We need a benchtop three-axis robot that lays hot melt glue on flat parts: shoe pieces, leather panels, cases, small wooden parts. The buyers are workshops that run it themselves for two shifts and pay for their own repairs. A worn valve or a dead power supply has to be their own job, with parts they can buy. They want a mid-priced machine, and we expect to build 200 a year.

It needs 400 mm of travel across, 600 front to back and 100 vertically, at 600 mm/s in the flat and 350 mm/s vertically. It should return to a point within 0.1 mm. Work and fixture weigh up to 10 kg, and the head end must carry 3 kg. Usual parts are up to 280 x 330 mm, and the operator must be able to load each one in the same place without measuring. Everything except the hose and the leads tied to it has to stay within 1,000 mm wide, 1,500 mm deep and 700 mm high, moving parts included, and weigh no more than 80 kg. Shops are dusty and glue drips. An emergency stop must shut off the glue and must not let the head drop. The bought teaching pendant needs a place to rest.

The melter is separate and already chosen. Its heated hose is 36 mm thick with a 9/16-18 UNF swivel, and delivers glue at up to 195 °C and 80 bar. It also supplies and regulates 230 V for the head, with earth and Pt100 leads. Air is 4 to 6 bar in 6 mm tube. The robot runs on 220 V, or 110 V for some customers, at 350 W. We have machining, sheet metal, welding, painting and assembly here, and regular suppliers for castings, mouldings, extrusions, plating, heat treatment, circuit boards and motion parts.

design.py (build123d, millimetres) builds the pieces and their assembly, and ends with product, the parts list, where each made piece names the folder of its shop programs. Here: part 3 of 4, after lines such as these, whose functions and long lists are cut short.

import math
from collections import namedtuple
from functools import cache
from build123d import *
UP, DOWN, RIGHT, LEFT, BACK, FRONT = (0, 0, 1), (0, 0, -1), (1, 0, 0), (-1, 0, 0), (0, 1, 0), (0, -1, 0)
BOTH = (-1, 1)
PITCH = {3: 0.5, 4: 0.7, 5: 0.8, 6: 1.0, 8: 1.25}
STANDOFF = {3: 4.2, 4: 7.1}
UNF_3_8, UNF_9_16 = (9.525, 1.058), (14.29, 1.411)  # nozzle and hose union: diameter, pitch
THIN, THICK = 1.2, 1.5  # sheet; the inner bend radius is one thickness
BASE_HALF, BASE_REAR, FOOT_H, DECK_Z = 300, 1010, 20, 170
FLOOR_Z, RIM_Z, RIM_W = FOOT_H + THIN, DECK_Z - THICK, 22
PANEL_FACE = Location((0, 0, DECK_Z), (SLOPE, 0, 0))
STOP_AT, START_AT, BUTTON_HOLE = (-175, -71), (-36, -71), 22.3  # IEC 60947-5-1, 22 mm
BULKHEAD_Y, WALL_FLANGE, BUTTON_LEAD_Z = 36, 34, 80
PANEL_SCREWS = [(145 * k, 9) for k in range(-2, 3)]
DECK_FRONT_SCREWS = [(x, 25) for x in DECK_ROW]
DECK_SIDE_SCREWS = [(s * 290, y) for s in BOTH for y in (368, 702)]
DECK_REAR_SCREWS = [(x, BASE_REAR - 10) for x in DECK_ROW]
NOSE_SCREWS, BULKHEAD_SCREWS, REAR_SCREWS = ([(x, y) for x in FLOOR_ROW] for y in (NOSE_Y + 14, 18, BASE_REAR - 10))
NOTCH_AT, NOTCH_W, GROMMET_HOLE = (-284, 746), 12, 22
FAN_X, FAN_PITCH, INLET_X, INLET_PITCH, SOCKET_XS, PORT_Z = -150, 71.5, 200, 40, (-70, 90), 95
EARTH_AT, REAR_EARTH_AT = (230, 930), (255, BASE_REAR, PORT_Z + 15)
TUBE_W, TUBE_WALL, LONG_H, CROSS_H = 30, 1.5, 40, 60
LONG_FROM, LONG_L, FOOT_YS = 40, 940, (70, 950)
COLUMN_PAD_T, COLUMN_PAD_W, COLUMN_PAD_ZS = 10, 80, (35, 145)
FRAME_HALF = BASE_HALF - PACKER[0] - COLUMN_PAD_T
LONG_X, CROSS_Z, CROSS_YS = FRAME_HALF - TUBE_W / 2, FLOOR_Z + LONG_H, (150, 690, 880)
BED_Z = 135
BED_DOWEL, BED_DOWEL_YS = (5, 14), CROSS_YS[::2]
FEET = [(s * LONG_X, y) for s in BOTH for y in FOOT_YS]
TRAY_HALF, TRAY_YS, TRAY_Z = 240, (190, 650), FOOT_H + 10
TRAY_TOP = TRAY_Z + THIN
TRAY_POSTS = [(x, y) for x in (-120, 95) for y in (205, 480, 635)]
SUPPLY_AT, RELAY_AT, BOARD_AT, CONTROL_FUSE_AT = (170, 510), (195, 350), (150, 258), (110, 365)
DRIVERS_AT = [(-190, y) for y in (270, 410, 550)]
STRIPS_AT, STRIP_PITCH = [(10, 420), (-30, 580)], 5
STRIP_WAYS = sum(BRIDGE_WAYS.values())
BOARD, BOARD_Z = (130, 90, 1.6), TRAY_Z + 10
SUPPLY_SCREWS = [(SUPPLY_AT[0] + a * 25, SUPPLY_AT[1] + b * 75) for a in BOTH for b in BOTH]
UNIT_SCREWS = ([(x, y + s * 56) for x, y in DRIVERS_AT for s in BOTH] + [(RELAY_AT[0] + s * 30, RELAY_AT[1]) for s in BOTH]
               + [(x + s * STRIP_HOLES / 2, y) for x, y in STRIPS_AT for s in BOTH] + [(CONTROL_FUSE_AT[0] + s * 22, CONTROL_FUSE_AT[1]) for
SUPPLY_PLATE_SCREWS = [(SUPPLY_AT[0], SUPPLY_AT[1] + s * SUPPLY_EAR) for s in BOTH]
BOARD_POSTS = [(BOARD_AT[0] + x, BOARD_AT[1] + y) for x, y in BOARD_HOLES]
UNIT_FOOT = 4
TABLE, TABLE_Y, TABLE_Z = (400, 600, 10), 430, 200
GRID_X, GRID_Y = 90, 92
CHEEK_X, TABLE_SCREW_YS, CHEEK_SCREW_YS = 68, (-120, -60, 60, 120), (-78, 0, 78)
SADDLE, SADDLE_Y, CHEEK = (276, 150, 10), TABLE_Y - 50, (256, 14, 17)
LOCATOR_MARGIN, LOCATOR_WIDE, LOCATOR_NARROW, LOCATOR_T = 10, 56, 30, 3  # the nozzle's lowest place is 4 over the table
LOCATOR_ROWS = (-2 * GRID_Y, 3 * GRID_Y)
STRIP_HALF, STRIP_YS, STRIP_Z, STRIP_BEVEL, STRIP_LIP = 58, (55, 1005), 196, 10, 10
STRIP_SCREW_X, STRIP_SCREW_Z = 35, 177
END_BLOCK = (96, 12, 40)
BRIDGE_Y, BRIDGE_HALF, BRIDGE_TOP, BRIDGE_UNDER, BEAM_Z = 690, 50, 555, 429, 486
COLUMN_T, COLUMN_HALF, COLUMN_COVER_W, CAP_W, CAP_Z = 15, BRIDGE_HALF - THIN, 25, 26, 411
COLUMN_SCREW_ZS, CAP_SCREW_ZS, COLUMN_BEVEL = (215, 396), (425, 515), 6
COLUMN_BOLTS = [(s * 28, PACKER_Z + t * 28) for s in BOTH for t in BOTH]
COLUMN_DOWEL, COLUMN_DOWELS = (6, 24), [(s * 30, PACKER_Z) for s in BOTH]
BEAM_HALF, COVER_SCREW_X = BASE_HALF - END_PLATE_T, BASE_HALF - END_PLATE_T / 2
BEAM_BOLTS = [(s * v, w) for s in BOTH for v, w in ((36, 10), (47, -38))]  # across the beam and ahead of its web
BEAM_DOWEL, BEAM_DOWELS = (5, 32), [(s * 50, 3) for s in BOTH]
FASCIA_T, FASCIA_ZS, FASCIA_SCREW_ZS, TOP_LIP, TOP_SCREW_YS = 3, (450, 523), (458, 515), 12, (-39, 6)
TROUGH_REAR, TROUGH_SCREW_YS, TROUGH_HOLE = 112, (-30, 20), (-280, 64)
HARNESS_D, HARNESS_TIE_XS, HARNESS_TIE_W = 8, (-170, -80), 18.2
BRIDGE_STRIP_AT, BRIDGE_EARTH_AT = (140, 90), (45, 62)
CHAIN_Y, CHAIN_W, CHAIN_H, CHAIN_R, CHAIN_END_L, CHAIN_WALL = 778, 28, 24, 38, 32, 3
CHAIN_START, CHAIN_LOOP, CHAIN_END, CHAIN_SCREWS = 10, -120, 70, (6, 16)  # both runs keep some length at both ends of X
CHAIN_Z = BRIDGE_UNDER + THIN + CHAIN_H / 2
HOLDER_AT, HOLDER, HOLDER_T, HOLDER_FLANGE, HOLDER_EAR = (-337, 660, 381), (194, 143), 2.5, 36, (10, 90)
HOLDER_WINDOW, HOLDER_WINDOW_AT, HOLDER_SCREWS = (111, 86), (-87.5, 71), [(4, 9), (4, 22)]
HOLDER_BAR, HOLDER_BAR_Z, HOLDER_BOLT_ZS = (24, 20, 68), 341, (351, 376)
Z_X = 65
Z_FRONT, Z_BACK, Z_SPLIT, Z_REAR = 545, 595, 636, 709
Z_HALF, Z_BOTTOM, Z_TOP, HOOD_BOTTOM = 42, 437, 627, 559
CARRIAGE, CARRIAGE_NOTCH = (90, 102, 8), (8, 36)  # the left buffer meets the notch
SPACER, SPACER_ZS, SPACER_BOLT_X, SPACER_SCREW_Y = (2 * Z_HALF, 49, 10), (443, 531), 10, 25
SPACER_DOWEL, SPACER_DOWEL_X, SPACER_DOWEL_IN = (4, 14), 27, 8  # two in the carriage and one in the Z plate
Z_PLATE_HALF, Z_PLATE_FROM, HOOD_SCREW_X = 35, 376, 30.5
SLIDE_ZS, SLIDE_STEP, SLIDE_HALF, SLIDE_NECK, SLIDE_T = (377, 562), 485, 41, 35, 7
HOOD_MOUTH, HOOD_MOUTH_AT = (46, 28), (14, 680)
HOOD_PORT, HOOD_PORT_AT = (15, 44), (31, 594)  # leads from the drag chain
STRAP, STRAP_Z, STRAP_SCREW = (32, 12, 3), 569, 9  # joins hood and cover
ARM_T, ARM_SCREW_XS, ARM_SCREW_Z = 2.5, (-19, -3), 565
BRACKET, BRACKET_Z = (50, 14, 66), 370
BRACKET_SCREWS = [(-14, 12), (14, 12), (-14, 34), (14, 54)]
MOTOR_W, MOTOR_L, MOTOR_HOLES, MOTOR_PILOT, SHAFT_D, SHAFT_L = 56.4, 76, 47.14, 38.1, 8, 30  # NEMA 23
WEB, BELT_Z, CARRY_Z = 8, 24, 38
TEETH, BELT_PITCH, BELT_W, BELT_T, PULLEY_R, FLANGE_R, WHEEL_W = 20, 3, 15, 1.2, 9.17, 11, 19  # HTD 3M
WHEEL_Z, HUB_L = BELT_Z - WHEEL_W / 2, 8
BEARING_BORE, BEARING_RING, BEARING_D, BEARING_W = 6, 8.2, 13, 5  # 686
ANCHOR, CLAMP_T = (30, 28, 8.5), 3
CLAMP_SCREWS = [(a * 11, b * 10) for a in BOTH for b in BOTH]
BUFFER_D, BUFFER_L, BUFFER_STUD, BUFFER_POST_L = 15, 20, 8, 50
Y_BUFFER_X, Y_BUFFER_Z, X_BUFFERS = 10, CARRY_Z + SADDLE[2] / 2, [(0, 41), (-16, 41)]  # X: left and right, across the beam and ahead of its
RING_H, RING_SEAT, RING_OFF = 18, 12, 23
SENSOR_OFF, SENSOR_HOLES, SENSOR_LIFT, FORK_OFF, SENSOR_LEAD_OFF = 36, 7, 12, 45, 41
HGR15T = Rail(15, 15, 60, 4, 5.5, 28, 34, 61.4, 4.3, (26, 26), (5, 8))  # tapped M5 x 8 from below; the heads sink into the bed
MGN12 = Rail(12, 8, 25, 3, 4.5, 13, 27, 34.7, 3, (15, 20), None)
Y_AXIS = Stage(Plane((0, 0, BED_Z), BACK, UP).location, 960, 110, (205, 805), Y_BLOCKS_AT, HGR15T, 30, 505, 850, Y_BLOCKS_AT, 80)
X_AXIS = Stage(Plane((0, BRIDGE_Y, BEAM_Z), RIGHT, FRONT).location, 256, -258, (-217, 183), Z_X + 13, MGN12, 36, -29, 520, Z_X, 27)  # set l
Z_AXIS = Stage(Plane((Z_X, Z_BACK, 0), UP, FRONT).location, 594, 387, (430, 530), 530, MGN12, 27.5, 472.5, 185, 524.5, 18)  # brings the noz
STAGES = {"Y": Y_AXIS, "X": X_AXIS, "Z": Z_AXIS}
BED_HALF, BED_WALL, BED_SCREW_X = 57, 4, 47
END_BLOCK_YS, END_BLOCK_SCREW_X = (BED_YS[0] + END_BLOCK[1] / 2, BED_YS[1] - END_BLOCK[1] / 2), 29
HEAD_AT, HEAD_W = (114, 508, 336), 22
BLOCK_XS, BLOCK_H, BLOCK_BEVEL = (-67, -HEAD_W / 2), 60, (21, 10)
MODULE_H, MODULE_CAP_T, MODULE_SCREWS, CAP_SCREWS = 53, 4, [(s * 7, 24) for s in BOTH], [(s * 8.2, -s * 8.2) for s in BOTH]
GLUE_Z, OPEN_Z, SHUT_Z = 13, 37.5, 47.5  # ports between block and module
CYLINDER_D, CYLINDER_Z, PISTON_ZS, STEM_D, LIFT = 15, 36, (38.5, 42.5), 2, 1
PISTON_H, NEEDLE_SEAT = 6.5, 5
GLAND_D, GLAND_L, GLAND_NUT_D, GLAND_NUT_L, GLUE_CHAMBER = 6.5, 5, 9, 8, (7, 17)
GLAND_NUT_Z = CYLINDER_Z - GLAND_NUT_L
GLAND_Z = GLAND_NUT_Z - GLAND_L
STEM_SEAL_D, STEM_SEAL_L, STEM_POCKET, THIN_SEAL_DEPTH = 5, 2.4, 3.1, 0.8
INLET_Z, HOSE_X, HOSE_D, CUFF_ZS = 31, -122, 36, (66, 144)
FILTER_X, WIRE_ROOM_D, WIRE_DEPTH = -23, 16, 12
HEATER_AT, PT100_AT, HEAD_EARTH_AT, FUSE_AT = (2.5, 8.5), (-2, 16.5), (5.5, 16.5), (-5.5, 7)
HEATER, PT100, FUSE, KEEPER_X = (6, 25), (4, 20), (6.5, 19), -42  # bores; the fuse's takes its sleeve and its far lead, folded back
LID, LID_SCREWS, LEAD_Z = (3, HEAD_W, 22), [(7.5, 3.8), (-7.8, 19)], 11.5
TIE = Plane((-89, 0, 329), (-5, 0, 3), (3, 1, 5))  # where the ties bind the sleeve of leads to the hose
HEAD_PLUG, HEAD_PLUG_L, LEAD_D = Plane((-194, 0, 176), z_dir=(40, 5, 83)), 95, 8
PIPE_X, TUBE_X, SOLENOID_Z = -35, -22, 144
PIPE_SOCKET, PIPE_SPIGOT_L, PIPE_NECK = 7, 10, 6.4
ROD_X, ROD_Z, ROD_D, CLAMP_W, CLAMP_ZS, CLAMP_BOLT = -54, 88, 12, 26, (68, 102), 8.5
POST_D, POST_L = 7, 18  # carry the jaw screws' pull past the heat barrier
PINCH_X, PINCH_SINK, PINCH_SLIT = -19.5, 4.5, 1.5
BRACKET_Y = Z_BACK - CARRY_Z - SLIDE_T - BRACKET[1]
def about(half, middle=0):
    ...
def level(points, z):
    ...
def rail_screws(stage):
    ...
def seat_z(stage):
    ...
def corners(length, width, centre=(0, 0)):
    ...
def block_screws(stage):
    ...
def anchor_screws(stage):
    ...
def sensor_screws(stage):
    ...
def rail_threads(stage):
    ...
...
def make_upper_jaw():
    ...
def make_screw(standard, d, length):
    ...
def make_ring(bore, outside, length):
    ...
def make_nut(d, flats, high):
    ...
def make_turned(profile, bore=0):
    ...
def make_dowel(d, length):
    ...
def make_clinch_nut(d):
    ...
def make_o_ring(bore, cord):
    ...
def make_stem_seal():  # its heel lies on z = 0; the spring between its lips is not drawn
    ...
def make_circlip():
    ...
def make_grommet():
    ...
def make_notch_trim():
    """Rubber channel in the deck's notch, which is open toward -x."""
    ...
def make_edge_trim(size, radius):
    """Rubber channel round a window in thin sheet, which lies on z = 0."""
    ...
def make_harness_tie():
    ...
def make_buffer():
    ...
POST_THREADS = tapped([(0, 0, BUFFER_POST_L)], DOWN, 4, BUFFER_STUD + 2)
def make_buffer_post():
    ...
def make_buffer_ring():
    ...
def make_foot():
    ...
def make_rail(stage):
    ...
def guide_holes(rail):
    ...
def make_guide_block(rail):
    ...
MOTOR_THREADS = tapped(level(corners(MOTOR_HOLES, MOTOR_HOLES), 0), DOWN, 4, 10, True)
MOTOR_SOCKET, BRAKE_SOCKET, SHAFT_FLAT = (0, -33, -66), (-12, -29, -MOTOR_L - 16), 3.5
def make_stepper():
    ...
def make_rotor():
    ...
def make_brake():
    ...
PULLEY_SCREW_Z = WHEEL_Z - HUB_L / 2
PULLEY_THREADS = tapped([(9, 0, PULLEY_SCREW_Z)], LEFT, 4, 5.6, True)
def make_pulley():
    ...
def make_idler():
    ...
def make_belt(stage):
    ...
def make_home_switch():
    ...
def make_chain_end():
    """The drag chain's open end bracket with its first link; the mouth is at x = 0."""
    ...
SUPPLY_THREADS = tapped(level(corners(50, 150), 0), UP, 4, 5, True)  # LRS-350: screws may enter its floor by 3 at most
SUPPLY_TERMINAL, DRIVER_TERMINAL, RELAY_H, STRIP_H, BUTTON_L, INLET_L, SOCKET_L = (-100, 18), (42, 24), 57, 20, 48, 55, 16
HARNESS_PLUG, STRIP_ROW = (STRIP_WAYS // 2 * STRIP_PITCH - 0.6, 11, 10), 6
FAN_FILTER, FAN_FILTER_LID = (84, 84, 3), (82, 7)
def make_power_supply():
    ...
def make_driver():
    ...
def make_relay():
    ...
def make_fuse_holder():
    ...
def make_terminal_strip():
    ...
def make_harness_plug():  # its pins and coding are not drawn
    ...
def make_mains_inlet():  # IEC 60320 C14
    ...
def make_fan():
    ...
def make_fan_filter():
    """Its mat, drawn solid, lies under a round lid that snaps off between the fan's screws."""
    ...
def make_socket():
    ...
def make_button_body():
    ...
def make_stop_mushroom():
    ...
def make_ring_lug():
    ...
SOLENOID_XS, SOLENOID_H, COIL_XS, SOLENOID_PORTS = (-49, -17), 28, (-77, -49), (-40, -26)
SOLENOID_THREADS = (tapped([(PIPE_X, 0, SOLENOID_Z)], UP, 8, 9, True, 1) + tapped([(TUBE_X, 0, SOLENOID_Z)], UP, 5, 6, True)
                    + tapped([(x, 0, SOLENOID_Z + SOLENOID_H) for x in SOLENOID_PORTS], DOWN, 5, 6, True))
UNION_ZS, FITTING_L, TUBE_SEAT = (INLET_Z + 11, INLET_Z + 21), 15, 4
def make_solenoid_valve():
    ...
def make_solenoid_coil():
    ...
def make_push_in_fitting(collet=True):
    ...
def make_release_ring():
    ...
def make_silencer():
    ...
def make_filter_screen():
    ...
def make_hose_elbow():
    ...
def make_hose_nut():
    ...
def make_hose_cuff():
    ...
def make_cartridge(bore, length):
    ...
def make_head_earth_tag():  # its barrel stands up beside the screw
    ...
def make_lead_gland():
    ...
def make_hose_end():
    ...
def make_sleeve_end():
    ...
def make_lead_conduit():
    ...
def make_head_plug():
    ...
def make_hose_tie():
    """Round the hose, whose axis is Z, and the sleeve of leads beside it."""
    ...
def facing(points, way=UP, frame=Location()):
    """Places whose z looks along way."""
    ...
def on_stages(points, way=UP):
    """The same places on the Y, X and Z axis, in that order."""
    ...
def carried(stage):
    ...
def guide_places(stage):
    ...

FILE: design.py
def rail_screw_places(stage):
    if stage.rail.tap:
        return facing(level(rail_screws(stage), stage.rail.sink), DOWN, stage.frame)
    return facing(level(rail_screws(stage), seat_z(stage) + stage.rail.h - stage.rail.sink), UP, stage.frame)


def beside_z_unit(y, zs):
    return [p for s in BOTH for p in facing([(Z_X + s * (Z_HALF + THIN), y, z) for z in zs], (s, 0, 0))]


COUNT, FASTENERS = {}, {}


def copies(name, shape, places):
    COUNT[name] = len(places)
    return [place * shape for place in places]


def screws(name, standard, d, length, places):
    FASTENERS[name] = {"bought": f"{standard} M{d}x{length}", "finish": "blackened steel"}
    return copies(name, make_screw(standard, d, length), places)


def every(*names):
    return [f"{name}-{k + 1}" for name in names for k in range(COUNT.get(name, 1))]


def share(name, k, of=3):
    """The k-th of equal shares of a piece's copies."""
    size = COUNT[name] // of
    return every(name)[k * size:(k + 1) * size]


CAP, BUTTON, GRUB, FLUSH = "ISO4762", "ISO7380", "ISO4026", "ISO10642"
BRIDGE, HEAD, TRAY, TURNED = Pos(0, BRIDGE_Y, 0), Pos(HEAD_AT), Pos(0, 0, TRAY_Z), Rot(0, 0, 180)
BRACKET_AT = Pos(Z_X, BRACKET_Y + BRACKET[1] / 2, BRACKET_Z)
TABLE_TOP = Pos(0, TABLE_Y, TABLE_Z + TABLE[2])
MOTORS = [s.frame * Pos(s.motor, 0, 0) for s in STAGES.values()]
IDLERS = [s.frame * Pos(s.idler, 0, 0) for s in STAGES.values()]
ANCHORS = [s.frame * Location((s.anchor, PULLEY_R - ANCHOR[2], BELT_Z), (-90, 0, 0)) for s in STAGES.values()]
BEARINGS = [p * Pos(0, 0, z) for p in IDLERS for z in (WHEEL_Z, WHEEL_Z + WHEEL_W - BEARING_W)]
LOCATORS = {hand: [TABLE_TOP * Pos(-hand * 2 * GRID_X, LOCATOR_ROWS[0], 0), TABLE_TOP * Pos(hand * 2 * GRID_X, LOCATOR_ROWS[1], 0) * TURNED] for hand in BOTH}
BUTTONS = [PANEL_FACE * Pos(at) for at in (STOP_AT, START_AT)]
REAR_FACE = Plane((0, BASE_REAR, PORT_Z), LEFT, BACK).location
EARTHS = [Pos(*EARTH_AT, FOOT_H), BRIDGE * Pos(*BRIDGE_EARTH_AT, BRIDGE_UNDER) * TURNED, Plane(REAR_EARTH_AT, RIGHT, FRONT).location]
FITTINGS = facing([(TUBE_X, 0, BLOCK_H)], UP, HEAD) + facing([(TUBE_X, 0, SOLENOID_Z)], DOWN, HEAD) + facing([(SOLENOID_PORTS[1], 0, SOLENOID_Z + SOLENOID_H)], UP, HEAD)
SADDLE_AT = Y_AXIS.frame * Pos(SADDLE_Y, 0, CARRY_Z)
PADS = [BRIDGE * Pos(FRAME_HALF, 0, 0), BRIDGE * TURNED * Pos(FRAME_HALF, 0, 0)]
STRIPS = facing(level(STRIPS_AT, TRAY_TOP)) + [BRIDGE * Pos(*BRIDGE_STRIP_AT, BRIDGE_UNDER + THIN)]
HARNESS_PLUGS = [strip * Pos(s * STRIP_WAYS * STRIP_PITCH / 4, side * STRIP_ROW, STRIP_H) for strip, side in zip(STRIPS[1:], (1, -1)) for s in BOTH]
ARMS = [Pos(Z_X, Z_BACK + SPACER[1] / 2, z - SPACER[2] / 2) for z in SPACER_ZS]
BUFFERS = ([p for s, y in zip(BOTH, END_BLOCK_YS) for p in facing([(x, y - s * END_BLOCK[1] / 2, BED_Z + Y_BUFFER_Z) for x in about(Y_BUFFER_X)], (0, -s, 0))]
           + facing([(-BEAM_HALF, *X_BUFFERS[0])], RIGHT, X_AXIS.frame) + facing([(BEAM_HALF - BUFFER_POST_L, *X_BUFFERS[1])], LEFT, X_AXIS.frame))

if __name__ == "__main__":
    assembly = Compound(children=[
        *copies("Long tube", make_long_tube(), [Pos(s * LONG_X, LONG_FROM, FLOOR_Z + LONG_H / 2) for s in BOTH]),  # Long tube
        *copies("Cross tube", make_cross_tube(), [Pos(0, y, CROSS_Z + CROSS_H / 2) for y in CROSS_YS]),  # Cross tube
        *copies("Bed pad", make_bed_pad(), [Pos(0, y, CROSS_Z + CROSS_H) for y in CROSS_YS]),  # Bed pad
        *copies("Column pad", make_column_pad(), PADS),  # Column pad
        *copies("Column packer", make_column_packer(), [p * Pos(COLUMN_PAD_T, 0, 0) for p in PADS[::-1]]),  # Column packer
        *copies("Column dowel", make_dowel(*COLUMN_DOWEL), [p for pad in PADS[::-1] for p in facing([(1, y, z) for y, z in COLUMN_DOWELS], RIGHT, pad)]),  # Column dowel
        *copies("Bed dowel", make_dowel(*BED_DOWEL), facing([(0, y, BED_Z - BED_DOWEL[1] / 2) for y in BED_DOWEL_YS])),  # Bed dowel
        *copies("Rivet nut", make_turned([(7.5, -1), (7.5, 0), (5.5, 0), (5.5, 16)], 8), facing(level(FEET, FLOOR_Z))),  # Rivet nut
        *copies("Foot", make_foot(), facing(level(FEET, FOOT_H))),  # Foot
        make_base_shell(),  # Base shell-1
        *copies("Rim nut", make_clinch_nut(4), facing(level(DECK_SIDE_SCREWS + PANEL_SCREWS[::4], RIM_Z - THIN), DOWN)),  # Rim nut
        *copies("Floor nut", make_clinch_nut(4), facing(level(NOSE_SCREWS, FLOOR_Z))),  # Floor nut
        *copies("Tray post", make_ring(4, STANDOFF[4], 10), facing(level(TRAY_POSTS, FOOT_H))),  # Tray post
        *copies("Earth stud", make_turned([(2, 0), (2, 11.5), (1.55, 12)]), EARTHS),  # Earth stud
        *copies("Earth lug", make_ring_lug(), [p * Pos(0, 0, THIN) for p in EARTHS]),  # Earth lug
        *copies("Earth nut", make_nut(4, 7, 3.2), [p * Pos(0, 0, THIN + 0.8) for p in EARTHS]),  # Earth nut
        make_bulkhead(),  # Bulkhead-1
        *copies("Bulkhead top nut", make_clinch_nut(4), facing(level(PANEL_SCREWS[1:4] + DECK_FRONT_SCREWS, RIM_Z - THIN), DOWN)),  # Bulkhead top nut
        make_rear_panel(),  # Rear panel-1
        *copies("Rear top nut", make_clinch_nut(4), facing(level(DECK_REAR_SCREWS, RIM_Z - THIN), DOWN)),  # Rear top nut
        *copies("Wall foot nut", make_clinch_nut(4), facing(level(BULKHEAD_SCREWS + REAR_SCREWS, FLOOR_Z + THIN))),  # Wall foot nut
        *screws("Wall screw", BUTTON, 4, 8, facing(level(BULKHEAD_SCREWS + REAR_SCREWS, FOOT_H), DOWN)),  # Wall screw
        *copies("Grommet", make_grommet(), facing([(at[0], BULKHEAD_Y, BUTTON_LEAD_Z) for at in (STOP_AT, START_AT)], FRONT) + [BRIDGE * Pos(*TROUGH_HOLE, BRIDGE_UNDER)]),  # Grommet
        make_front_panel(),  # Front panel-1
        *screws("Panel screw", BUTTON, 4, 8, facing(level(PANEL_SCREWS, DECK_Z))),  # Panel screw
        *screws("Nose screw", BUTTON, 4, 8, facing(level(NOSE_SCREWS, FOOT_H - THICK), DOWN)),  # Nose screw
        BUTTONS[0] * make_button_body(),  # Stop switch-1
        BUTTONS[0] * make_stop_mushroom(),  # Stop mushroom-1
        BUTTONS[1] * make_button_body(),  # Start switch-1
        BUTTONS[1] * make_turned([(10, 4), (10, 12.5), (12.5, 12.5), (12.5, 15), (11.5, 16)]),  # Start cap-1
        *copies("Button nut", make_nut(22, 27, 5), [p * Pos(0, 0, -THICK - 5) for p in BUTTONS]),  # Button nut
        Pos(0, 0, RIM_Z) * make_deck(),  # Deck-1
        Pos(*NOTCH_AT, RIM_Z) * make_notch_trim(),  # Notch trim-1
        *screws("Deck screw", BUTTON, 4, 8, facing(level(DECK_FRONT_SCREWS + DECK_SIDE_SCREWS + DECK_REAR_SCREWS, DECK_Z))),  # Deck screw
        Pos(INLET_X, 0, 0) * REAR_FACE * make_mains_inlet(),  # Mains inlet-1
        *copies("Inlet nut", make_clinch_nut(3), facing([(x, BASE_REAR - THIN, PORT_Z) for x in about(INLET_PITCH / 2, INLET_X)], FRONT)),  # Inlet nut
        *screws("Inlet screw", BUTTON, 3, 8, facing([(x, BASE_REAR + 3, PORT_Z) for x in about(INLET_PITCH / 2, INLET_X)], BACK)),  # Inlet screw
        Pos(FAN_X, -THIN - 25, 0) * REAR_FACE * make_fan(),  # Fan-1
        Pos(FAN_X, 0, 0) * REAR_FACE * make_fan_filter(),  # Fan filter-1
        *screws("Fan screw", BUTTON, 4, 35, facing([(x, BASE_REAR + FAN_FILTER[2], z) for x, z in corners(FAN_PITCH, FAN_PITCH, (FAN_X, PORT_Z))], BACK)),  # Fan screw
        *copies("Fan nut", make_nut(4, 7, 3.2), facing([(x, BASE_REAR - THIN - 25, z) for x, z in corners(FAN_PITCH, FAN_PITCH, (FAN_X, PORT_Z))], FRONT)),  # Fan nut
        *copies("Panel socket", make_socket(), [Pos(x, 0, 0) * REAR_FACE for x in SOCKET_XS]),  # Panel socket
        *copies("Socket nut", make_nut(16, 19, 3), facing([(x, BASE_REAR - THIN, PORT_Z) for x in SOCKET_XS], FRONT)),  # Socket nut
        TRAY * make_electrics_tray(),  # Electrics tray-1
        *screws("Tray screw", BUTTON, 4, 8, facing(level(TRAY_POSTS, TRAY_TOP))),  # Tray screw
        *copies("Tray nut", make_clinch_nut(4), facing(level(UNIT_SCREWS + SUPPLY_PLATE_SCREWS, TRAY_Z), DOWN)),  # Tray nut
        Pos(*SUPPLY_AT, TRAY_TOP) * make_supply_plate(),  # Supply plate-1
        *screws("Supply plate screw", BUTTON, 4, 8, facing(level(SUPPLY_PLATE_SCREWS, TRAY_TOP + THIN))),  # Supply plate screw
        Pos(*SUPPLY_AT, TRAY_TOP + THIN) * make_power_supply(),  # Power supply-1
        *screws("Supply screw", BUTTON, 4, 4, facing(level(SUPPLY_SCREWS, TRAY_TOP), DOWN)),  # Supply screw
        *copies("Stepper driver", make_driver(), facing(level(DRIVERS_AT, TRAY_TOP))),  # Stepper driver
        Pos(*RELAY_AT, TRAY_TOP) * make_relay(),  # Stop relay-1
        Pos(*CONTROL_FUSE_AT, TRAY_TOP) * make_fuse_holder(),  # Control fuse-1
        *copies("Terminal strip", make_terminal_strip(), STRIPS),  # Terminal strip
        *copies("Harness plug", make_harness_plug(), HARNESS_PLUGS),  # Harness plug
        *screws("Unit screw", BUTTON, 4, 8, facing(level(UNIT_SCREWS, TRAY_TOP + UNIT_FOOT))),  # Unit screw
        *copies("Board post", make_ring(3, STANDOFF[3], 10), facing(level(BOARD_POSTS, TRAY_Z))),  # Board post
        Pos(*BOARD_AT, BOARD_Z) * make_motion_board(),  # Motion board-1
        *screws("Board screw", BUTTON, 3, 6, facing(level(BOARD_POSTS, BOARD_Z + BOARD[2]))),  # Board screw
        Y_AXIS.frame * make_y_bed(),  # Y bed-1
        *screws("Bed screw", BUTTON, 6, 16, facing([(s * BED_SCREW_X, y, BED_Z + WEB) for y in CROSS_YS for s in BOTH])),  # Bed screw
        *copies("Y rail", make_rail(Y_AXIS), [Y_AXIS.frame * Pos(Y_AXIS.rail_mid, s * Y_AXIS.gauge, seat_z(Y_AXIS)) for s in BOTH]),  # Y rail
        *screws("Y rail screw", CAP, 5, 10, rail_screw_places(Y_AXIS)),  # Y rail screw
        *copies("Y block", make_guide_block(HGR15T), guide_places(Y_AXIS)),  # Y block
        *copies("End block", make_end_block(), [Pos(0, END_BLOCK_YS[0], BED_Z + WEB), Pos(0, END_BLOCK_YS[1], BED_Z + WEB) * TURNED]),  # End block
        *screws("End block screw", CAP, 5, 16, facing([(s * END_BLOCK_SCREW_X, y, BED_Z) for y in END_BLOCK_YS for s in BOTH], DOWN)),  # End block screw

        make_y_strip(),  # Y strip-1
        *screws("Strip screw", BUTTON, 4, 10, [p for y, way in zip(STRIP_YS, (FRONT, BACK)) for p in facing([(s * STRIP_SCREW_X, y, STRIP_SCREW_Z) for s in BOTH], way)]),  # Strip screw
        SADDLE_AT * make_saddle(),  # Saddle-1
        *screws("Saddle screw", CAP, 4, 10, facing(level(block_screws(Y_AXIS), SADDLE[2] - 4.5), UP, carried(Y_AXIS))),  # Saddle screw
        *screws("Y anchor screw", CAP, 4, 12, facing(level(anchor_screws(Y_AXIS), SADDLE[2] - 4.5), UP, carried(Y_AXIS))),  # Y anchor screw
        *copies("Cheek", make_cheek(), [SADDLE_AT * Pos(TABLE_Y - SADDLE_Y, s * CHEEK_X, SADDLE[2]) for s in BOTH]),  # Cheek
        *screws("Cheek screw", CAP, 5, 20, facing([(s * CHEEK_X, TABLE_Y + y, TABLE_Z - 6) for s in BOTH for y in CHEEK_SCREW_YS])),  # Cheek screw
        Pos(0, TABLE_Y, TABLE_Z) * make_table(),  # Table-1
        *screws("Table screw", CAP, 5, 16, facing(level(TABLE_SCREWS, -5.5), UP, TABLE_TOP)),  # Table screw
        *copies("Left locator", make_left_locator(), LOCATORS[1]),  # Left locator
        *copies("Right locator", make_right_locator(), LOCATORS[-1]),  # Right locator
        *screws("Locator screw", FLUSH, 4, 12, [p for hand in BOTH for at in LOCATORS[hand] for p in facing(level(locator_screws(hand), LOCATOR_T), UP, at)]),  # Locator screw
        *copies("Stepper motor", make_stepper(), MOTORS[:2]),  # Stepper motor
        *copies("Stepper rotor", make_rotor(), MOTORS[:2]),  # Stepper rotor
        MOTORS[2] * make_stepper(),  # Z motor-1
        MOTORS[2] * make_rotor(),  # Z rotor-1
        MOTORS[2] * make_brake(),  # Z brake-1
        *screws("Motor screw", CAP, 4, 16, on_stages(lambda s: level(corners(MOTOR_HOLES, MOTOR_HOLES, (s.motor, 0)), WEB))),  # Motor screw
        *copies("Pulley", make_pulley(), MOTORS),  # Pulley
        *screws("Pulley screw", GRUB, 4, 5, [p for m in MOTORS for p in facing([(SHAFT_FLAT + 5, 0, PULLEY_SCREW_Z)], RIGHT, m)]),  # Pulley screw
        *copies("Idler axle", make_idler_axle(), IDLERS),  # Idler axle
        *copies("Idler", make_idler(), [p * Pos(0, 0, WHEEL_Z) for p in IDLERS]),  # Idler
        *copies("Inner ring", make_ring(BEARING_BORE, BEARING_RING, BEARING_W), BEARINGS),  # Inner ring
        *copies("Outer ring", make_ring(BEARING_RING + 0.1, BEARING_D, BEARING_W), BEARINGS),  # Outer ring
        *copies("Bearing spacer", make_ring(BEARING_BORE + 0.1, 8, WHEEL_W - 2 * BEARING_W), [p * Pos(0, 0, WHEEL_Z + BEARING_W) for p in IDLERS]),  # Bearing spacer
        *copies("Circlip", make_circlip(), [p * Pos(0, 0, CLIP_Z) for p in IDLERS]),  # Circlip
        Y_AXIS.frame * Pos((Y_AXIS.motor + Y_AXIS.idler) / 2, 0, BELT_Z) * make_belt(Y_AXIS),  # Y belt-1
        X_AXIS.frame * Pos((X_AXIS.motor + X_AXIS.idler) / 2, 0, BELT_Z) * make_belt(X_AXIS),  # X belt-1
        Z_AXIS.frame * Pos((Z_AXIS.motor + Z_AXIS.idler) / 2, 0, BELT_Z) * make_belt(Z_AXIS),  # Z belt-1
        *copies("Belt anchor", make_belt_anchor(), ANCHORS),  # Belt anchor
        *copies("Belt clamp", make_belt_clamp(), [p * Pos(0, 0, ANCHOR[2] + BELT_T) for p in ANCHORS]),  # Belt clamp
        *copies("Home flag", make_home_flag(), [p * Pos(0, 0, -THIN) for p in ANCHORS]),  # Home flag
        *screws("Clamp screw", CAP, 3, 14, [p for a in ANCHORS for p in facing(level(CLAMP_SCREWS, -THIN), DOWN, a)]),  # Clamp screw
        *copies("Buffer", make_buffer(), BUFFERS),  # Buffer
        BUFFERS[-1] * Pos(0, 0, -BUFFER_POST_L) * make_buffer_post(),  # Buffer post-1
        *copies("Buffer ring", make_buffer_ring(), facing(level(Z_RINGS, WEB), UP, Z_AXIS.frame)),  # Buffer ring
        *screws("Buffer screw", CAP, 5, 20, facing(level(Z_RINGS, WEB + RING_SEAT), UP, Z_AXIS.frame)),  # Buffer screw
        *copies("Switch spacer", make_ring(3.2, 6, SENSOR_LIFT), on_stages(lambda s: level(sensor_screws(s), WEB))),  # Switch spacer
        *copies("Home switch", make_home_switch(), [s.frame * Pos(s.ends[1] + SENSOR_OFF, 0, WEB + SENSOR_LIFT) for s in STAGES.values()]),  # Home switch
        *screws("Switch screw", CAP, 3, 20, on_stages(lambda s: level(sensor_screws(s), WEB + SENSOR_LIFT + 3))),  # Switch screw
        *copies("Column", make_column(), [BRIDGE * Pos(x, 0, 0) for x in (-BASE_HALF - COLUMN_T, BASE_HALF)]),  # Column
        *screws("Column bolt", CAP, 8, 30, [p for s in BOTH for p in facing([(s * (BASE_HALF + COLUMN_T), y, z) for y, z in COLUMN_BOLTS], (s, 0, 0), BRIDGE)]),  # Column bolt
        *copies("End plate", make_end_plate(), [BRIDGE * Pos(x, 0, 0) for x in (-BASE_HALF, BEAM_HALF)]),  # End plate
        X_AXIS.frame * make_beam(),  # Beam-1
        *screws("Beam bolt", CAP, 8, 40, [p for s in BOTH for p in facing([(s * (BASE_HALF + COLUMN_T), v, w) for v, w in BEAM_BOLTS], (s, 0, 0), X_AXIS.frame)]),  # Beam bolt
        *copies("Beam dowel", make_dowel(*BEAM_DOWEL), [p for s in BOTH for p in facing([(s * (BEAM_HALF - 9), v, w) for v, w in BEAM_DOWELS], (s, 0, 0), X_AXIS.frame)]),  # Beam dowel
        *copies("X rail", make_rail(X_AXIS), [X_AXIS.frame * Pos(X_AXIS.rail_mid, s * X_AXIS.gauge, seat_z(X_AXIS)) for s in BOTH]),  # X rail
        *screws("X rail screw", CAP, 3, 10, rail_screw_places(X_AXIS)),  # X rail screw
        *copies("X block", make_guide_block(MGN12), guide_places(X_AXIS)),  # X block
        BRIDGE * TURNED * Pos(BASE_HALF, 0, 0) * make_left_column_cover(),  # Left column cover-1
        BRIDGE * Pos(BASE_HALF, 0, 0) * make_right_column_cover(),  # Right column cover-1
        BRIDGE * Pos(-BASE_HALF, 0, 0) * make_left_cap(),  # Left cap-1
        BRIDGE * Pos(BASE_HALF, 0, 0) * make_right_cap(),  # Right cap-1
        *screws("Column front screw", BUTTON, 4, 8, facing([(s * (BASE_HALF + COLUMN_T / 2), -BRIDGE_HALF, z) for s in BOTH for z in COLUMN_SCREW_ZS], FRONT, BRIDGE)),  # Column front screw
        *screws("Column rear screw", BUTTON, 4, 8, facing([(s * (BASE_HALF + COLUMN_T / 2), BRIDGE_HALF, z) for s in BOTH for z in COLUMN_SCREW_ZS + CAP_SCREW_ZS], BACK, BRIDGE)),  # Column rear screw
        BRIDGE * make_top_cover(),  # Top cover-1
        *screws("Top cover screw", BUTTON, 4, 8, facing(level(TOP_SCREWS, BRIDGE_TOP), UP, BRIDGE)),  # Top cover screw
        BRIDGE * make_fascia(),  # Fascia-1
        *screws("Fascia screw", BUTTON, 4, 10, facing(FASCIA_SCREWS, FRONT, BRIDGE * Pos(0, THIN - FASCIA_T, 0))),  # Fascia screw
        BRIDGE * make_trough(),  # Trough-1
        *screws("Trough screw", BUTTON, 4, 8, facing(level(TROUGH_SCREWS, BRIDGE_UNDER), DOWN, BRIDGE)),  # Trough screw
        *copies("Trough nut", make_clinch_nut(4), facing(level(BRIDGE_STRIP_SCREWS, BRIDGE_UNDER), DOWN, BRIDGE)),  # Trough nut
        *screws("Junction screw", BUTTON, 4, 8, facing(level(BRIDGE_STRIP_SCREWS, BRIDGE_UNDER + THIN + UNIT_FOOT), UP, BRIDGE)),  # Junction screw
        BRIDGE * make_junction_cover(),  # Junction cover-1
        *copies("Junction cover nut", make_clinch_nut(4), facing(JUNCTION_SCREWS, FRONT, BRIDGE * Pos(0, -THIN, 0))),  # Junction cover nut
        *screws("Junction cover screw", BUTTON, 4, 6, facing(JUNCTION_SCREWS, BACK, BRIDGE * Pos(0, THIN, 0))),  # Junction cover screw
        *copies("Chain end", make_chain_end(), [Pos(CHAIN_START, CHAIN_Y, CHAIN_Z), Location((CHAIN_END, CHAIN_Y, CHAIN_Z + 2 * CHAIN_R), (180, 0, 0))]),  # Chain end
        *copies("Chain foot nut", make_clinch_nut(3), facing(level(CHAIN_FOOT_SCREWS, BRIDGE_UNDER), DOWN, BRIDGE)),  # Chain foot nut
        *screws("Chain foot screw", BUTTON, 3, 6, facing(level(CHAIN_FOOT_SCREWS, BRIDGE_UNDER + THIN + CHAIN_WALL), UP, BRIDGE)),  # Chain foot screw
        *copies("Chain head nut", make_clinch_nut(3), facing([(CHAIN_END - x, CHAIN_Y, CHAIN_TOP + ARM_T) for x in CHAIN_SCREWS])),  # Chain head nut
        *screws("Chain head screw", BUTTON, 3, 8, facing([(CHAIN_END - x, CHAIN_Y, CHAIN_TOP - CHAIN_WALL) for x in CHAIN_SCREWS], DOWN)),  # Chain head screw
        *copies("Harness tie", make_harness_tie(), [BRIDGE * Pos(x, TROUGH_HOLE[1], BRIDGE_UNDER) for x in HARNESS_TIE_XS]),  # Harness tie
        Pos(HOLDER_BAR_X, BRIDGE_Y + HOLDER_BAR_Y, HOLDER_BAR_Z) * make_holder_bar(),  # Holder bar-1
        *screws("Holder bolt", CAP, 5, 30, facing([(HOLDER_BAR_X - HOLDER_BAR[0] / 2 + 6, HOLDER_BAR_Y, z) for z in HOLDER_BOLT_ZS], LEFT, BRIDGE)),  # Holder bolt
        Pos(HOLDER_AT) * make_holder(),  # Holder-1
        *screws("Holder screw", BUTTON, 4, 8, facing([(x, 0, z) for x, z in HOLDER_SCREWS], FRONT, Pos(HOLDER_AT))),  # Holder screw
        carried(X_AXIS) * make_x_carriage(),  # X carriage-1
        *screws("Carriage screw", CAP, 3, 8, facing(level(block_screws(X_AXIS), CARRIAGE[2] - 3.2), UP, carried(X_AXIS))),  # Carriage screw
        *screws("X anchor screw", CAP, 4, 12, facing(level(anchor_screws(X_AXIS), CARRIAGE[2] - 4.5), UP, carried(X_AXIS))),  # X anchor screw
        *copies("Carriage arm", make_carriage_arm(), ARMS),  # Carriage arm
        *copies("Arm dowel", make_dowel(*SPACER_DOWEL), [p * Pos(0, 0, SPACER_DOWEL_IN - SPACER_DOWEL[1]) for arm in ARMS for h in SPACER_HOLES if h.kind == "ream" for p in facing([h.at], h.way, arm)]),  # Arm dowel
        Z_AXIS.frame * make_z_plate(),  # Z plate-1
        *screws("Z plate bolt", CAP, 5, 60, facing([(z, x, WEB - 4.5) for x, z in SPACER_BOLTS], UP, Z_AXIS.frame)),  # Z plate bolt
        *copies("Z rail", make_rail(Z_AXIS), [Z_AXIS.frame * Pos(Z_AXIS.rail_mid, s * Z_AXIS.gauge, seat_z(Z_AXIS)) for s in BOTH]),  # Z rail
        *screws("Z rail screw", CAP, 3, 10, rail_screw_places(Z_AXIS)),  # Z rail screw
        *copies("Z block", make_guide_block(MGN12), guide_places(Z_AXIS)),  # Z block
        carried(Z_AXIS) * make_z_slide(),  # Z slide-1
        *screws("Slide screw", BUTTON, 3, 10, facing(level(block_screws(Z_AXIS), SLIDE_T), UP, carried(Z_AXIS))),  # Slide screw
        *screws("Z anchor screw", BUTTON, 4, 16, facing(level(anchor_screws(Z_AXIS), SLIDE_T), UP, carried(Z_AXIS))),  # Z anchor screw
        Pos(Z_X, 0, 0) * make_z_cover(),  # Z cover-1
        *screws("Z cover screw", BUTTON, 4, 8, beside_z_unit(Z_BACK + SPACER_SCREW_Y, SPACER_ZS)),  # Z cover screw
        Pos(Z_X, 0, 0) * make_z_hood(),  # Z hood-1
        *screws("Hood screw", BUTTON, 3, 8, facing([(x, Z_BACK - WEB / 2, Z_TOP) for x in about(HOOD_SCREW_X, Z_X)])),  # Hood screw
        *copies("Hood strap", make_hood_strap(), [Plane((Z_X + s * Z_HALF, Z_SPLIT, STRAP_Z), BACK, (-s, 0, 0)).location for s in BOTH]),  # Hood strap
        *screws("Strap front screw", BUTTON, 3, 5, beside_z_unit(Z_SPLIT - STRAP_SCREW, [STRAP_Z])),  # Strap front screw
        *screws("Strap rear screw", BUTTON, 3, 5, beside_z_unit(Z_SPLIT + STRAP_SCREW, [STRAP_Z])),  # Strap rear screw
        Pos(Z_X + HOOD_MOUTH_AT[0], HOOD_MOUTH_AT[1], Z_PLATE_TOP) * make_edge_trim(HOOD_MOUTH, 8),  # Mouth trim-1
        Location((Z_X + HOOD_PORT_AT[0], Z_REAR, HOOD_PORT_AT[1]), (90, 0, 0)) * make_edge_trim(HOOD_PORT, 5),  # Port trim-1
        *copies("Hood nut", make_clinch_nut(3), facing([(Z_X + x, Z_REAR - THIN, ARM_SCREW_Z) for x in ARM_SCREW_XS], FRONT)),  # Hood nut
        Pos(Z_X, 0, 0) * make_chain_arm(),  # Chain arm-1
        *screws("Chain arm screw", BUTTON, 3, 6, facing([(Z_X + x, Z_REAR + ARM_T, ARM_SCREW_Z) for x in ARM_SCREW_XS], BACK)),  # Chain arm screw
        BRACKET_AT * make_head_bracket(),  # Head bracket-1
        *screws("Pinch screw", CAP, 4, 16, facing([PINCH_AT], UP, BRACKET_AT * Pos(0, 0, -PINCH_SINK))),  # Pinch screw
        *screws("Bracket screw", CAP, 5, 20, facing([(Z_X + x, BRACKET_Y, BRACKET_Z + z) for x, z in BRACKET_SCREWS], FRONT)),  # Bracket screw
        HEAD * Location((ROD_X, BRACKET_Y - HEAD_AT[1], ROD_Z), (90, 0, 0)) * make_head_rod(),  # Head rod-1
        HEAD * Location((ROD_X, 0, ROD_Z), (0, 180, 0)) * make_lower_jaw(),  # Lower jaw-1
        HEAD * Pos(ROD_X, 0, ROD_Z) * make_upper_jaw(),  # Upper jaw-1
        *screws("Jaw screw", CAP, 4, 60, facing(level(CLAMP_BOLTS, CLAMP_ZS[1]), UP, HEAD)),  # Jaw screw
        HEAD * make_heat_barrier(),  # Heat barrier-1
        *copies("Barrier post", make_ring(4.3, POST_D, POST_L), facing(level(CLAMP_BOLTS, POST_Z), UP, HEAD)),  # Barrier post
        HEAD * make_heated_block(),  # Heated block-1
        HEAD * Location((WIRE_FLOOR, *HEATER_AT), (0, 90, 0)) * make_cartridge(*HEATER),  # Cartridge heater-1
        HEAD * Location((WIRE_FLOOR, *PT100_AT), (0, 90, 0)) * make_cartridge(*PT100),  # Temperature sensor-1
        HEAD * Location((WIRE_FLOOR, *FUSE_AT), (0, 90, 0)) * make_cartridge(*FUSE),  # Thermal fuse-1
        *screws("Keeper screw", GRUB, 3, 6, facing(KEEPER_TIPS, BACK, HEAD * Pos(0, 6, 0))),  # Keeper screw
        HEAD * Plane((WIRE_FLOOR, *HEAD_EARTH_AT), DOWN, LEFT).location * make_head_earth_tag(),  # Head earth tag-1
        *screws("Head earth screw", BUTTON, 3, 5, facing([(WIRE_FLOOR - 0.8, *HEAD_EARTH_AT)], LEFT, HEAD)),  # Head earth screw
        HEAD * Pos(BLOCK_XS[0] - LID[0] / 2, 0, 0) * make_wiring_lid(),  # Wiring lid-1
        *screws("Lid screw", BUTTON, 3, 8, facing([(BLOCK_XS[0] - LID[0], y, z) for y, z in LID_SCREWS], LEFT, HEAD)),  # Lid screw
        HEAD * Location((BLOCK_XS[0] - LID[0], 0, LEAD_Z), (0, -90, 0)) * make_lead_gland(),  # Lead gland-1
        HEAD * make_lead_conduit(),  # Lead conduit-1
        HEAD * HEAD_PLUG.location * make_head_plug(),  # Head plug-1
        HEAD * Pos(FILTER_X, 0, 0) * make_filter_plug(),  # Filter plug-1
        HEAD * Pos(FILTER_X, 0, SCREEN_Z) * make_filter_screen(),  # Filter screen-1
        *copies("Plug seal", make_o_ring(10, 1.5), facing([(x, 0, SEAL_DEPTH / 2) for x in (FILTER_X, 0)], UP, HEAD) + facing([(BLOCK_XS[0] + SEAL_DEPTH / 2, 0, INLET_Z)], RIGHT, HEAD)),  # Plug seal
        HEAD * make_module_body(),  # Module body-1
        *copies("Port seal", make_o_ring(4, 1.5), facing([(BLOCK_XS[1] + SEAL_DEPTH / 2, 0, z) for z in (GLUE_Z, OPEN_Z, SHUT_Z)], RIGHT, HEAD)),  # Port seal
        *screws("Module screw", CAP, 4, 30, facing([(HEAD_W / 2, y, z) for y, z in MODULE_SCREWS], RIGHT, HEAD)),  # Module screw
        HEAD * Pos(0, 0, GLAND_Z) * make_gland(),  # Gland-1
        HEAD * Pos(0, 0, GLAND_NUT_Z - THIN_SEAL_DEPTH / 2) * make_o_ring(GLAND_D, 1),  # Gland seal-1
        HEAD * Pos(0, 0, GLAND_NUT_Z) * make_gland_nut(),  # Gland nut-1
        *copies("Stem seal", make_stem_seal(), facing([(0, 0, GLAND_Z)], DOWN, HEAD) + facing([(0, 0, GLAND_NUT_Z)], UP, HEAD)),  # Stem seal
        HEAD * make_needle(),  # Needle-1
        HEAD * Pos(0, 0, PISTON_ZS[0]) * make_piston(),  # Piston-1
        HEAD * Pos(0, 0, sum(PISTON_ZS) / 2) * make_o_ring(12.2, 1.5),  # Piston seal-1
        HEAD * Pos(0, 0, PISTON_ZS[1]) * make_valve_spring(),  # Valve spring-1
        HEAD * Pos(0, 0, MODULE_H - THIN_SEAL_DEPTH / 2) * make_o_ring(16, 1),  # Cap seal-1
        HEAD * Pos(0, 0, MODULE_H) * make_module_cap(),  # Module cap-1
        *screws("Cap screw", CAP, 3, 8, facing(level(CAP_SCREWS, MODULE_H + MODULE_CAP_T), UP, HEAD)),  # Cap screw
        *screws("Stroke screw", GRUB, 4, 25, facing([(0, 0, PISTON_ZS[0] + PISTON_H + LIFT + 25)], UP, HEAD)),  # Stroke screw
        HEAD * Pos(0, 0, MODULE_H + MODULE_CAP_T) * make_nut(4, 7, 3.2),  # Lock nut-1
        HEAD * make_nozzle(),  # Nozzle-1
        HEAD * Pos(PIPE_X, 0, BLOCK_H) * make_air_pipe(),  # Air pipe-1
        HEAD * Pos(PIPE_X, 0, BLOCK_H - PIPE_SPIGOT_L - SEAL_DEPTH / 2) * make_o_ring(4, 1.5),  # Pipe seal-1
        *screws("Pipe screw", GRUB, 4, 8, facing([(PIPE_X, PIPE_NECK / 2 + 8, PIPE_SCREW_Z)], BACK, HEAD)),  # Pipe screw
        FITTINGS[0] * make_push_in_fitting(collet=False),  # Block fitting-1
        *copies("Push-in fitting", make_push_in_fitting(), FITTINGS[1:]),  # Push-in fitting
        *copies("Release ring", make_release_ring(), [p * Pos(0, 0, FITTING_L - 3) for p in FITTINGS[1:]]),  # Release ring
        FITTINGS[0] * Pos(0, 0, TUBE_SEAT) * make_ring(4, 6, PIPE_L - 2 * TUBE_SEAT),  # Air tube-1
        HEAD * make_solenoid_valve(),  # Solenoid valve-1
        HEAD * make_solenoid_coil(),  # Solenoid coil-1
        HEAD * Pos(SOLENOID_PORTS[0], 0, SOLENOID_Z + SOLENOID_H) * make_silencer(),  # Silencer-1
        HEAD * make_hose_elbow(),  # Hose elbow-1
        HEAD * Pos(HOSE_X, 0, 0) * make_hose_nut(),  # Hose nut-1
        HEAD * Pos(HOSE_X, 0, 0) * make_hose_cuff(),  # Hose cuff-1
        HEAD * make_hose_end(),  # Hose end-1
        HEAD * make_sleeve_end(),  # Sleeve end-1
        *copies("Hose tie", make_hose_tie(), [HEAD * TIE.location * Pos(0, 0, z) for z in (-2.5, 2.5)]),  # Hose tie
    ])

    # ============================================================ pieces
    ALUMINIUM, PROFILE, SHEET, STEEL, STAINLESS, PHENOLIC = "aluminium 6061-T6", "aluminium 6063-T6", "steel DC01", "mild steel S235", "stainless steel 303", "phenolic laminate"
    WHITE, NICKEL = "#e6e5e2 paint", "nickel"

    def made(material, finish, *names, **more):
        return {name: {"folder": name.lower().replace(" ", "_"), "material": material, "finish": finish, **more} for name in names}

    def bought(what, finish, grams, material=None, **more):
        return {"bought": what, "finish": finish, "grams": grams, **({"material": material} if material else {}), **more}

    def thread(male, d, pitch, start, end):
        start, end = (p if isinstance(p, tuple) else (0, 0, p) for p in (start, end))
        return {"male": male, "d": d, "pitch": pitch, "from": start, "to": end}

    def threads(holes):
        return [thread(False, h.d, h.pitch, h.at, tuple(Vector(h.at) + Vector(h.way) * h.depth)) for h in holes if h.kind == "tap"]

    STEPPER = "stepper motor NEMA 23, 76 long, shaft 8 x 30, 2 N m, 3 A"
    BRAKED = f"{STEPPER}, with 24 V 5 W power-off brake of 1.5 N m"
    GUIDES = {"Y": "linear guide HGR15T x 850, tapped M5 from below, with two HGH15CA blocks", "X": "linear guide MGN12 x 520 with two MGN12C blocks", "Z": "linear guide MGN12 x 185 with two MGN12C blocks"}
    STOP, START = "emergency stop switch 22 mm, 40 mm mushroom, 2 NC, 24 V 3 A", "push button switch 22 mm, green, 2 NO, 24 V 3 A"
    SOLENOID, HOSE, PUSH_IN = "4/2 solenoid air valve 24 V 5.4 W", "heated glue hose 230 V 200 W, size 8, 9/16-18 swivel, with live, neutral, earth and Pt100 cores for the head", "push-in fitting M5 for 6 mm tube"
    CORDSET = "head cordset 250 V 5 A: M8x1 gland, metal conduit, keyed round plug and its socket, 4 pins and a leading earth"
    TERMINALS = "pluggable terminal strip, 20 ways, pitch 5, 250 V 16 A, with coded 10-way plugs"
    pieces = {
        **made(STEEL, "grey paint", "Long tube", "Cross tube", "Bed pad", "Column pad"),
        **made(SHEET, WHITE, "Base shell", "Bulkhead", "Rear panel", "Front panel", "Y strip", "Left column cover", "Right column cover", "Left cap", "Right cap",
               "Top cover", "Trough", "Junction cover", "Z cover", "Z hood", "Chain arm"),
        **made(SHEET, "#564f4c paint", "Holder"),
        **made("galvanised steel DX51D", "zinc steel", "Electrics tray", "Supply plate", "Column packer", "Home flag", "Belt clamp", "Hood strap"),
        **made("aluminium 5052-H32", WHITE, "Deck", "Fascia"),
        **made(PROFILE, "aluminium", "Y bed"),
        **made(PROFILE, "black anodised", "Beam"),
        **made(ALUMINIUM, WHITE, "Column"),
        **made(ALUMINIUM, "aluminium", "End block", "Saddle", "Cheek", "Table", "Belt anchor", "End plate", "Holder bar", "X carriage", "Carriage arm", "Z plate", "Z slide", "Head bracket"),
        **made(ALUMINIUM, "black anodised", "Lower jaw", "Upper jaw"),
        **made(ALUMINIUM, NICKEL, "Heated block", threads=threads(BLOCK_HOLES)),
        **made(ALUMINIUM, NICKEL, "Wiring lid", threads=threads(LID_HOLES)),
        **made(STAINLESS, "stainless steel", "Module body", threads=threads(MODULE_HOLES)),
        **made(STAINLESS, "stainless steel", "Module cap", threads=threads(MODULE_CAP_HOLES)),
        **made("steel C45", "blackened steel", "Idler axle", threads=[thread(True, 6, 1, 0, AXLE_GROOVES[0][1])]),
        **made(STAINLESS, "stainless steel", "Head rod"),
        **made(STAINLESS, "stainless steel", "Filter plug", threads=[thread(True, 10, 1, 2, SCREEN_Z), thread(True, 4, PITCH[4], PLUG_GROOVES[1][2], SCREEN_Z + SCREEN_THREAD)]),
        **made("stainless steel 304", "stainless steel", "Air pipe", threads=[thread(True, 8, 1, PIPE_L + 2, PIPE_L + 7)]),
        **made("stainless steel 420", "stainless steel", "Needle"),
        **made("brass C360", "brass", "Gland", "Piston"),
        **made("brass C360", "brass", "Gland nut", threads=[thread(True, 10, 1, GLAND_NUT_GROOVES[0][2], GLAND_NUT_L)]),
        **made("stainless steel 420", "stainless steel", "Nozzle", threads=[thread(True, *UNF_3_8, 2, 7)]),
        **made("stainless steel 304", "stainless steel", "Valve spring"),  # spring-hard wire
        **made(PHENOLIC, "#d9772b plastic", "Left locator", "Right locator"),
        **made("PTFE", "black plastic", "Heat barrier"),  # carbon-filled, good for 260 C; it carries no load
        **made("FR4", "green plastic", "Motion board"),
        **FASTENERS,
        **{name: {"bought": "CLINCH M4"} for name in ("Rim nut", "Floor nut", "Bulkhead top nut", "Rear top nut", "Wall foot nut", "Tray nut", "Trough nut", "Junction cover nut")},
        **{name: {"bought": "CLINCH M3"} for name in ("Inlet nut", "Hood nut", "Chain foot nut", "Chain head nut")},
        **{name: {"bought": "ISO4032 M4"} for name in ("Earth nut", "Fan nut")},
        "Lock nut": bought("self-sealing nut M4 with FKM insert", "stainless steel", 1, threads=[thread(False, 4, 0.7, 0, 3.2)]),  # stops the air in the stroke screw's thread
        **{name: {"bought": "BEARING 686"} for name in ("Inner ring", "Outer ring")},
        **{name: {"bought": f"ORING {size}", "material": "rubber FKM"} for name, size in
           (("Plug seal", "10x1.5"), ("Port seal", "4x1.5"), ("Pipe seal", "4x1.5"), ("Gland seal", "6.5x1"), ("Piston seal", "12.2x1.5"), ("Cap seal", "16x1"))},
        "Stem seal": bought("spring-energised PTFE lip seal 2 x 5 x 2.4, 200 bar, 260 C", "black plastic", 0.1, "PTFE"),
        "Tray post": {"bought": "STANDOFF M4x10"}, "Board post": {"bought": "STANDOFF M3x10"}, "Earth stud": {"bought": "STUD M4x12"},
        **{name: {"bought": f"ISO2338 {d}x{length}"} for name, (d, length) in (("Beam dowel", BEAM_DOWEL), ("Column dowel", COLUMN_DOWEL), ("Bed dowel", BED_DOWEL), ("Arm dowel", SPACER_DOWEL))},
        "Circlip": {"bought": "DIN6799 5"},
        "Rivet nut": bought("rivet nut M8", "zinc steel", 6, threads=[thread(False, 8, 1.25, -1, 16)]),
        "Foot": bought("rubber foot 40 x 20 with M8 steel stud", "black rubber", 40, threads=[thread(True, 8, 1.25, 0, 15)]),
        "Earth lug": bought("crimp ring terminal M4", "tin", 1, "copper"),
        "Grommet": bought("cable grommet 22 x 1.2", "black rubber", 1, "rubber"),
        "Notch trim": bought("edge protector for 1.5 sheet, 50 long", "black rubber", 0.5, "rubber"),

        "Stop switch": bought(STOP, "chrome", 45, threads=[thread(True, 22, 1, 0, -14)]), "Stop mushroom": bought(STOP, "#d23c3c plastic", 15),
        "Start switch": bought(START, "chrome", 40, threads=[thread(True, 22, 1, 0, -14)]), "Start cap": bought(START, "#1f6b45 plastic", 4),
        "Button nut": bought("panel nut M22x1", NICKEL, 8, threads=[thread(False, 22, 1, 0, 5)]),
        "Mains inlet": bought("IEC C14 mains inlet 250 V 6 A with filter, fuse and two-pole switch", "black plastic", 90),
        "Fan": bought("fan 80 x 80 x 25, 24 V 2 W", "black plastic", 80),
        "Fan filter": bought("filter guard for an 80 mm fan, with a mat under its snap-off lid", "black plastic", 30),
        "Panel socket": bought("keyed panel socket GX16, 5 pins, 24 V 5 A", NICKEL, 12, threads=[thread(True, 16, 1, 0, -10)]),
        "Socket nut": bought("panel nut M16x1", NICKEL, 3, threads=[thread(False, 16, 1, 0, 3)]),
        "Power supply": bought("enclosed power supply LRS-350-24, 110/230 V to 24 V 14.6 A 350 W", "aluminium", 760, threads=threads(SUPPLY_THREADS)),
        "Stepper driver": bought("microstep driver DM542, 24 V 4.2 A, with enable input, alarm output and keyed plugs", "black paint", 280),
        "Stop relay": bought("mini contactor, 4 NO contacts 20 A at 24 V DC, coil 24 V 3 W with suppressor", "black plastic", 220),
        "Control fuse": bought("blade fuse 32 V 2 A in its holder", "black plastic", 15),
        "Terminal strip": bought(TERMINALS, "grey plastic", 70), "Harness plug": bought(TERMINALS, "green plastic", 10),
        **{f"{k} rail": bought(GUIDES[k], "steel", round(s.rail_l * (1.48 if k == "Y" else 0.65))) for k, s in STAGES.items()},
        **{f"{k} block": bought(GUIDES[k], "steel", 180 if k == "Y" else 34, threads=threads(guide_holes(s.rail))) for k, s in STAGES.items()},
        **{f"{k} belt": bought(f"open-ended steel-corded timing belt HTD 3M x 15, {2 * (s.motor - s.idler) + TEETH * BELT_PITCH} long", "black rubber", round((s.motor - s.idler) * 0.07), "TPU")
           for k, s in STAGES.items()},
        "Stepper motor": bought(STEPPER, "black paint", 800, threads=threads(MOTOR_THREADS)), "Stepper rotor": bought(STEPPER, "steel", 250),
        "Z motor": bought(BRAKED, "black paint", 800, threads=threads(MOTOR_THREADS)), "Z rotor": bought(BRAKED, "steel", 250), "Z brake": bought(BRAKED, "zinc steel", 330),
        "Pulley": bought("timing pulley HTD 3M, 20 teeth, bore 8", "aluminium", 15, threads=threads(PULLEY_THREADS)),
        "Idler": bought("toothed idler pulley HTD 3M, 20 teeth, bored 13 for two bearings", "aluminium", 8),
        "Buffer": bought("rubber buffer 15 x 20, 70 Shore A, with M4 steel stud", "black rubber", 7, threads=[thread(True, 4, PITCH[4], 0, -BUFFER_STUD)]),
        "Buffer post": bought("hexagon spacer M4 x 50, male and female, 10 across flats", "zinc steel", 33, threads=[thread(True, 4, PITCH[4], 0, -BUFFER_STUD), *threads(POST_THREADS)]),
        "Buffer ring": bought("rubber buffer 15 x 18, recessed, with steel sleeve", "black rubber", 5),
        "Bearing spacer": bought("spacer 8 x 6.1 x 9", "steel", 1.5),
        "Barrier post": bought("spacer 7 x 4.3 x 18", "stainless steel", 3, "stainless steel 304"),
        "Switch spacer": bought("spacer 6 x 3.2 x 12", "aluminium", 1),
        "Home switch": bought("slotted optical sensor 24 V 0.4 W", "black plastic", 4),
        "Chain end": bought("end bracket with strain relief for a drag chain 24 x 28, R38", "black plastic", 10, "PA6"),
        "Cartridge heater": bought("cartridge heater 6 x 25, 230 V 100 W", "stainless steel", 5),
        "Thermal fuse": bought("thermal fuse 240 C, 250 V 10 A, in a silicone sleeve", "white plastic", 2), "Head earth tag": bought("upright ring terminal M3", NICKEL, 0.5, "copper"),
        "Temperature sensor": bought("Pt100 sensor 4 x 20, for the melter's thermostat", "stainless steel", 2),
        "Lead gland": bought(CORDSET, NICKEL, 4, threads=[thread(True, 8, 1, 0, -LID[0])]),
        "Lead conduit": bought(CORDSET, "stainless steel", 25), "Head plug": bought(CORDSET, "black plastic", 60),
        "Hose end": bought(HOSE, "#29282c plastic", 150), "Sleeve end": bought("braided cable sleeve 16 with its leads", "#23242e plastic", 10, "PA6"),
        "Filter screen": bought("filter screen 6 x 17, 100 mesh, with M4 socket", "stainless steel", 1, "stainless steel 304", threads=[thread(False, 4, PITCH[4], 0, SCREEN_THREAD)]),
        "Push-in fitting": bought(PUSH_IN, NICKEL, 6, threads=[thread(True, 5, 0.8, 0, -4)]), "Release ring": bought(PUSH_IN, "#3b5fd0 plastic", 1),
        "Block fitting": bought("all-metal push-in fitting M5 for 6 mm tube, FKM seal", NICKEL, 6, threads=[thread(True, 5, 0.8, 0, -4)]),
        "Air tube": bought("PTFE air tube 6 x 4", "white plastic", 3, "PTFE", flexible=True),
        "Solenoid valve": bought(SOLENOID, "black paint", 50, threads=threads(SOLENOID_THREADS)), "Solenoid coil": bought(SOLENOID, "black plastic", 60),
        "Silencer": bought("sintered silencer M5", "brass", 4, threads=[thread(True, 5, 0.8, 0, -4)]),
        "Hose elbow": bought("swivel elbow M10x1 to 9/16-18 UNF", "chrome", 70, "stainless steel 304",
                             threads=[thread(True, 10, 1, (BLOCK_XS[0], 0, INLET_Z), (BLOCK_XS[0] + 7, 0, INLET_Z)), thread(True, *UNF_9_16, *[(HOSE_X, 0, z) for z in UNION_ZS])]),
        "Hose nut": bought(HOSE, "chrome", 25, threads=[thread(False, *UNF_9_16, *UNION_ZS)]), "Hose cuff": bought(HOSE, "black plastic", 90),
        "Harness tie": bought("cable tie 2.5 x 100", "black plastic", 1, "PA6"),
        **{name: bought(f"edge protector for 1.2 sheet, {length} long", "black rubber", 1, "rubber") for name, length in (("Mouth trim", 134), ("Port trim", 109))},
        "Hose tie": bought("cable tie 2.5 x 200", "white plastic", 1, "PA6"),
    }
    for name, holes in (("Y bed", Y_BED_HOLES), ("Y rail", rail_threads(Y_AXIS)), ("Beam", BEAM_HOLES), ("Z plate", Z_PLATE_HOLES)):
        pieces[name]["threads"] = threads(holes)

    # ============================================================ bodies and joins
    def belt_grip(k):
        return [f"Belt anchor-{k + 1}", f"Belt clamp-{k + 1}", f"Home flag-{k + 1}", *share("Clamp screw", k)]

    def bed_fittings(k):
        return [copy for name in ("Motor screw", "Idler axle", "Inner ring", "Bearing spacer", "Circlip", "Switch spacer", "Home switch", "Switch screw") for copy in share(name, k)]

    ROTORS = ["Stepper rotor-1", "Stepper rotor-2", "Z rotor-1"]
    STATORS = ["Stepper motor-1", "Stepper motor-2", "Z motor-1"]
    CARRIERS, MOVERS = ("frame", "frame", "carriage"), ("table", "carriage", "slide")
    bodies = {
        "frame": ["Base shell-1"],
        "table": every("Y block", "Saddle", "Saddle screw", "Y anchor screw", "Cheek", "Cheek screw", "Table", "Table screw", "Left locator", "Right locator", "Locator screw") + belt_grip(0),
        "carriage": every("X block", "X carriage", "Carriage screw", "X anchor screw", "Carriage arm", "Arm dowel", "Z plate", "Z plate bolt", "Z rail", "Z rail screw", "Z motor", "Z brake", "Z belt", "Z cover",
                          "Z cover screw", "Z hood", "Hood screw", "Hood nut", "Chain arm", "Chain arm screw", "Chain head nut", "Chain head screw",
                          "Hood strap", "Strap front screw", "Strap rear screw", "Mouth trim", "Port trim", "Buffer ring", "Buffer screw") + ["Chain end-2"] + belt_grip(1) + bed_fittings(2),
        "slide": every("Z block", "Z slide", "Slide screw", "Z anchor screw", "Head bracket", "Bracket screw", "Head rod", "Lower jaw", "Upper jaw", "Jaw screw", "Heat barrier", "Heated block",
                       "Cartridge heater", "Temperature sensor", "Wiring lid", "Lid screw", "Lead gland", "Head plug", "Filter plug", "Filter screen", "Plug seal", "Module body", "Port seal",
                       "Module screw", "Gland", "Stem seal", "Valve spring", "Cap seal", "Module cap", "Cap screw", "Stroke screw", "Lock nut", "Nozzle", "Air pipe", "Push-in fitting",
                       "Release ring", "Air tube", "Solenoid valve", "Solenoid coil", "Silencer", "Hose elbow", "Hose nut", "Hose cuff", "Hose end", "Sleeve end", "Hose tie",
                       "Lead conduit", "Block fitting", "Pinch screw", "Thermal fuse", "Head earth tag", "Head earth screw", "Barrier post", "Keeper screw", "Gland seal", "Gland nut",
                       "Pipe seal", "Pipe screw") + belt_grip(2),
        "needle": every("Needle", "Piston", "Piston seal"),
        **{f"{axis} rotor": [ROTORS[k], f"Pulley-{k + 1}", f"Pulley screw-{k + 1}"] for k, axis in enumerate(STAGES)},
        **{f"{axis} idler": [f"Idler-{k + 1}", *share("Outer ring", k)] for k, axis in enumerate(STAGES)},
    }
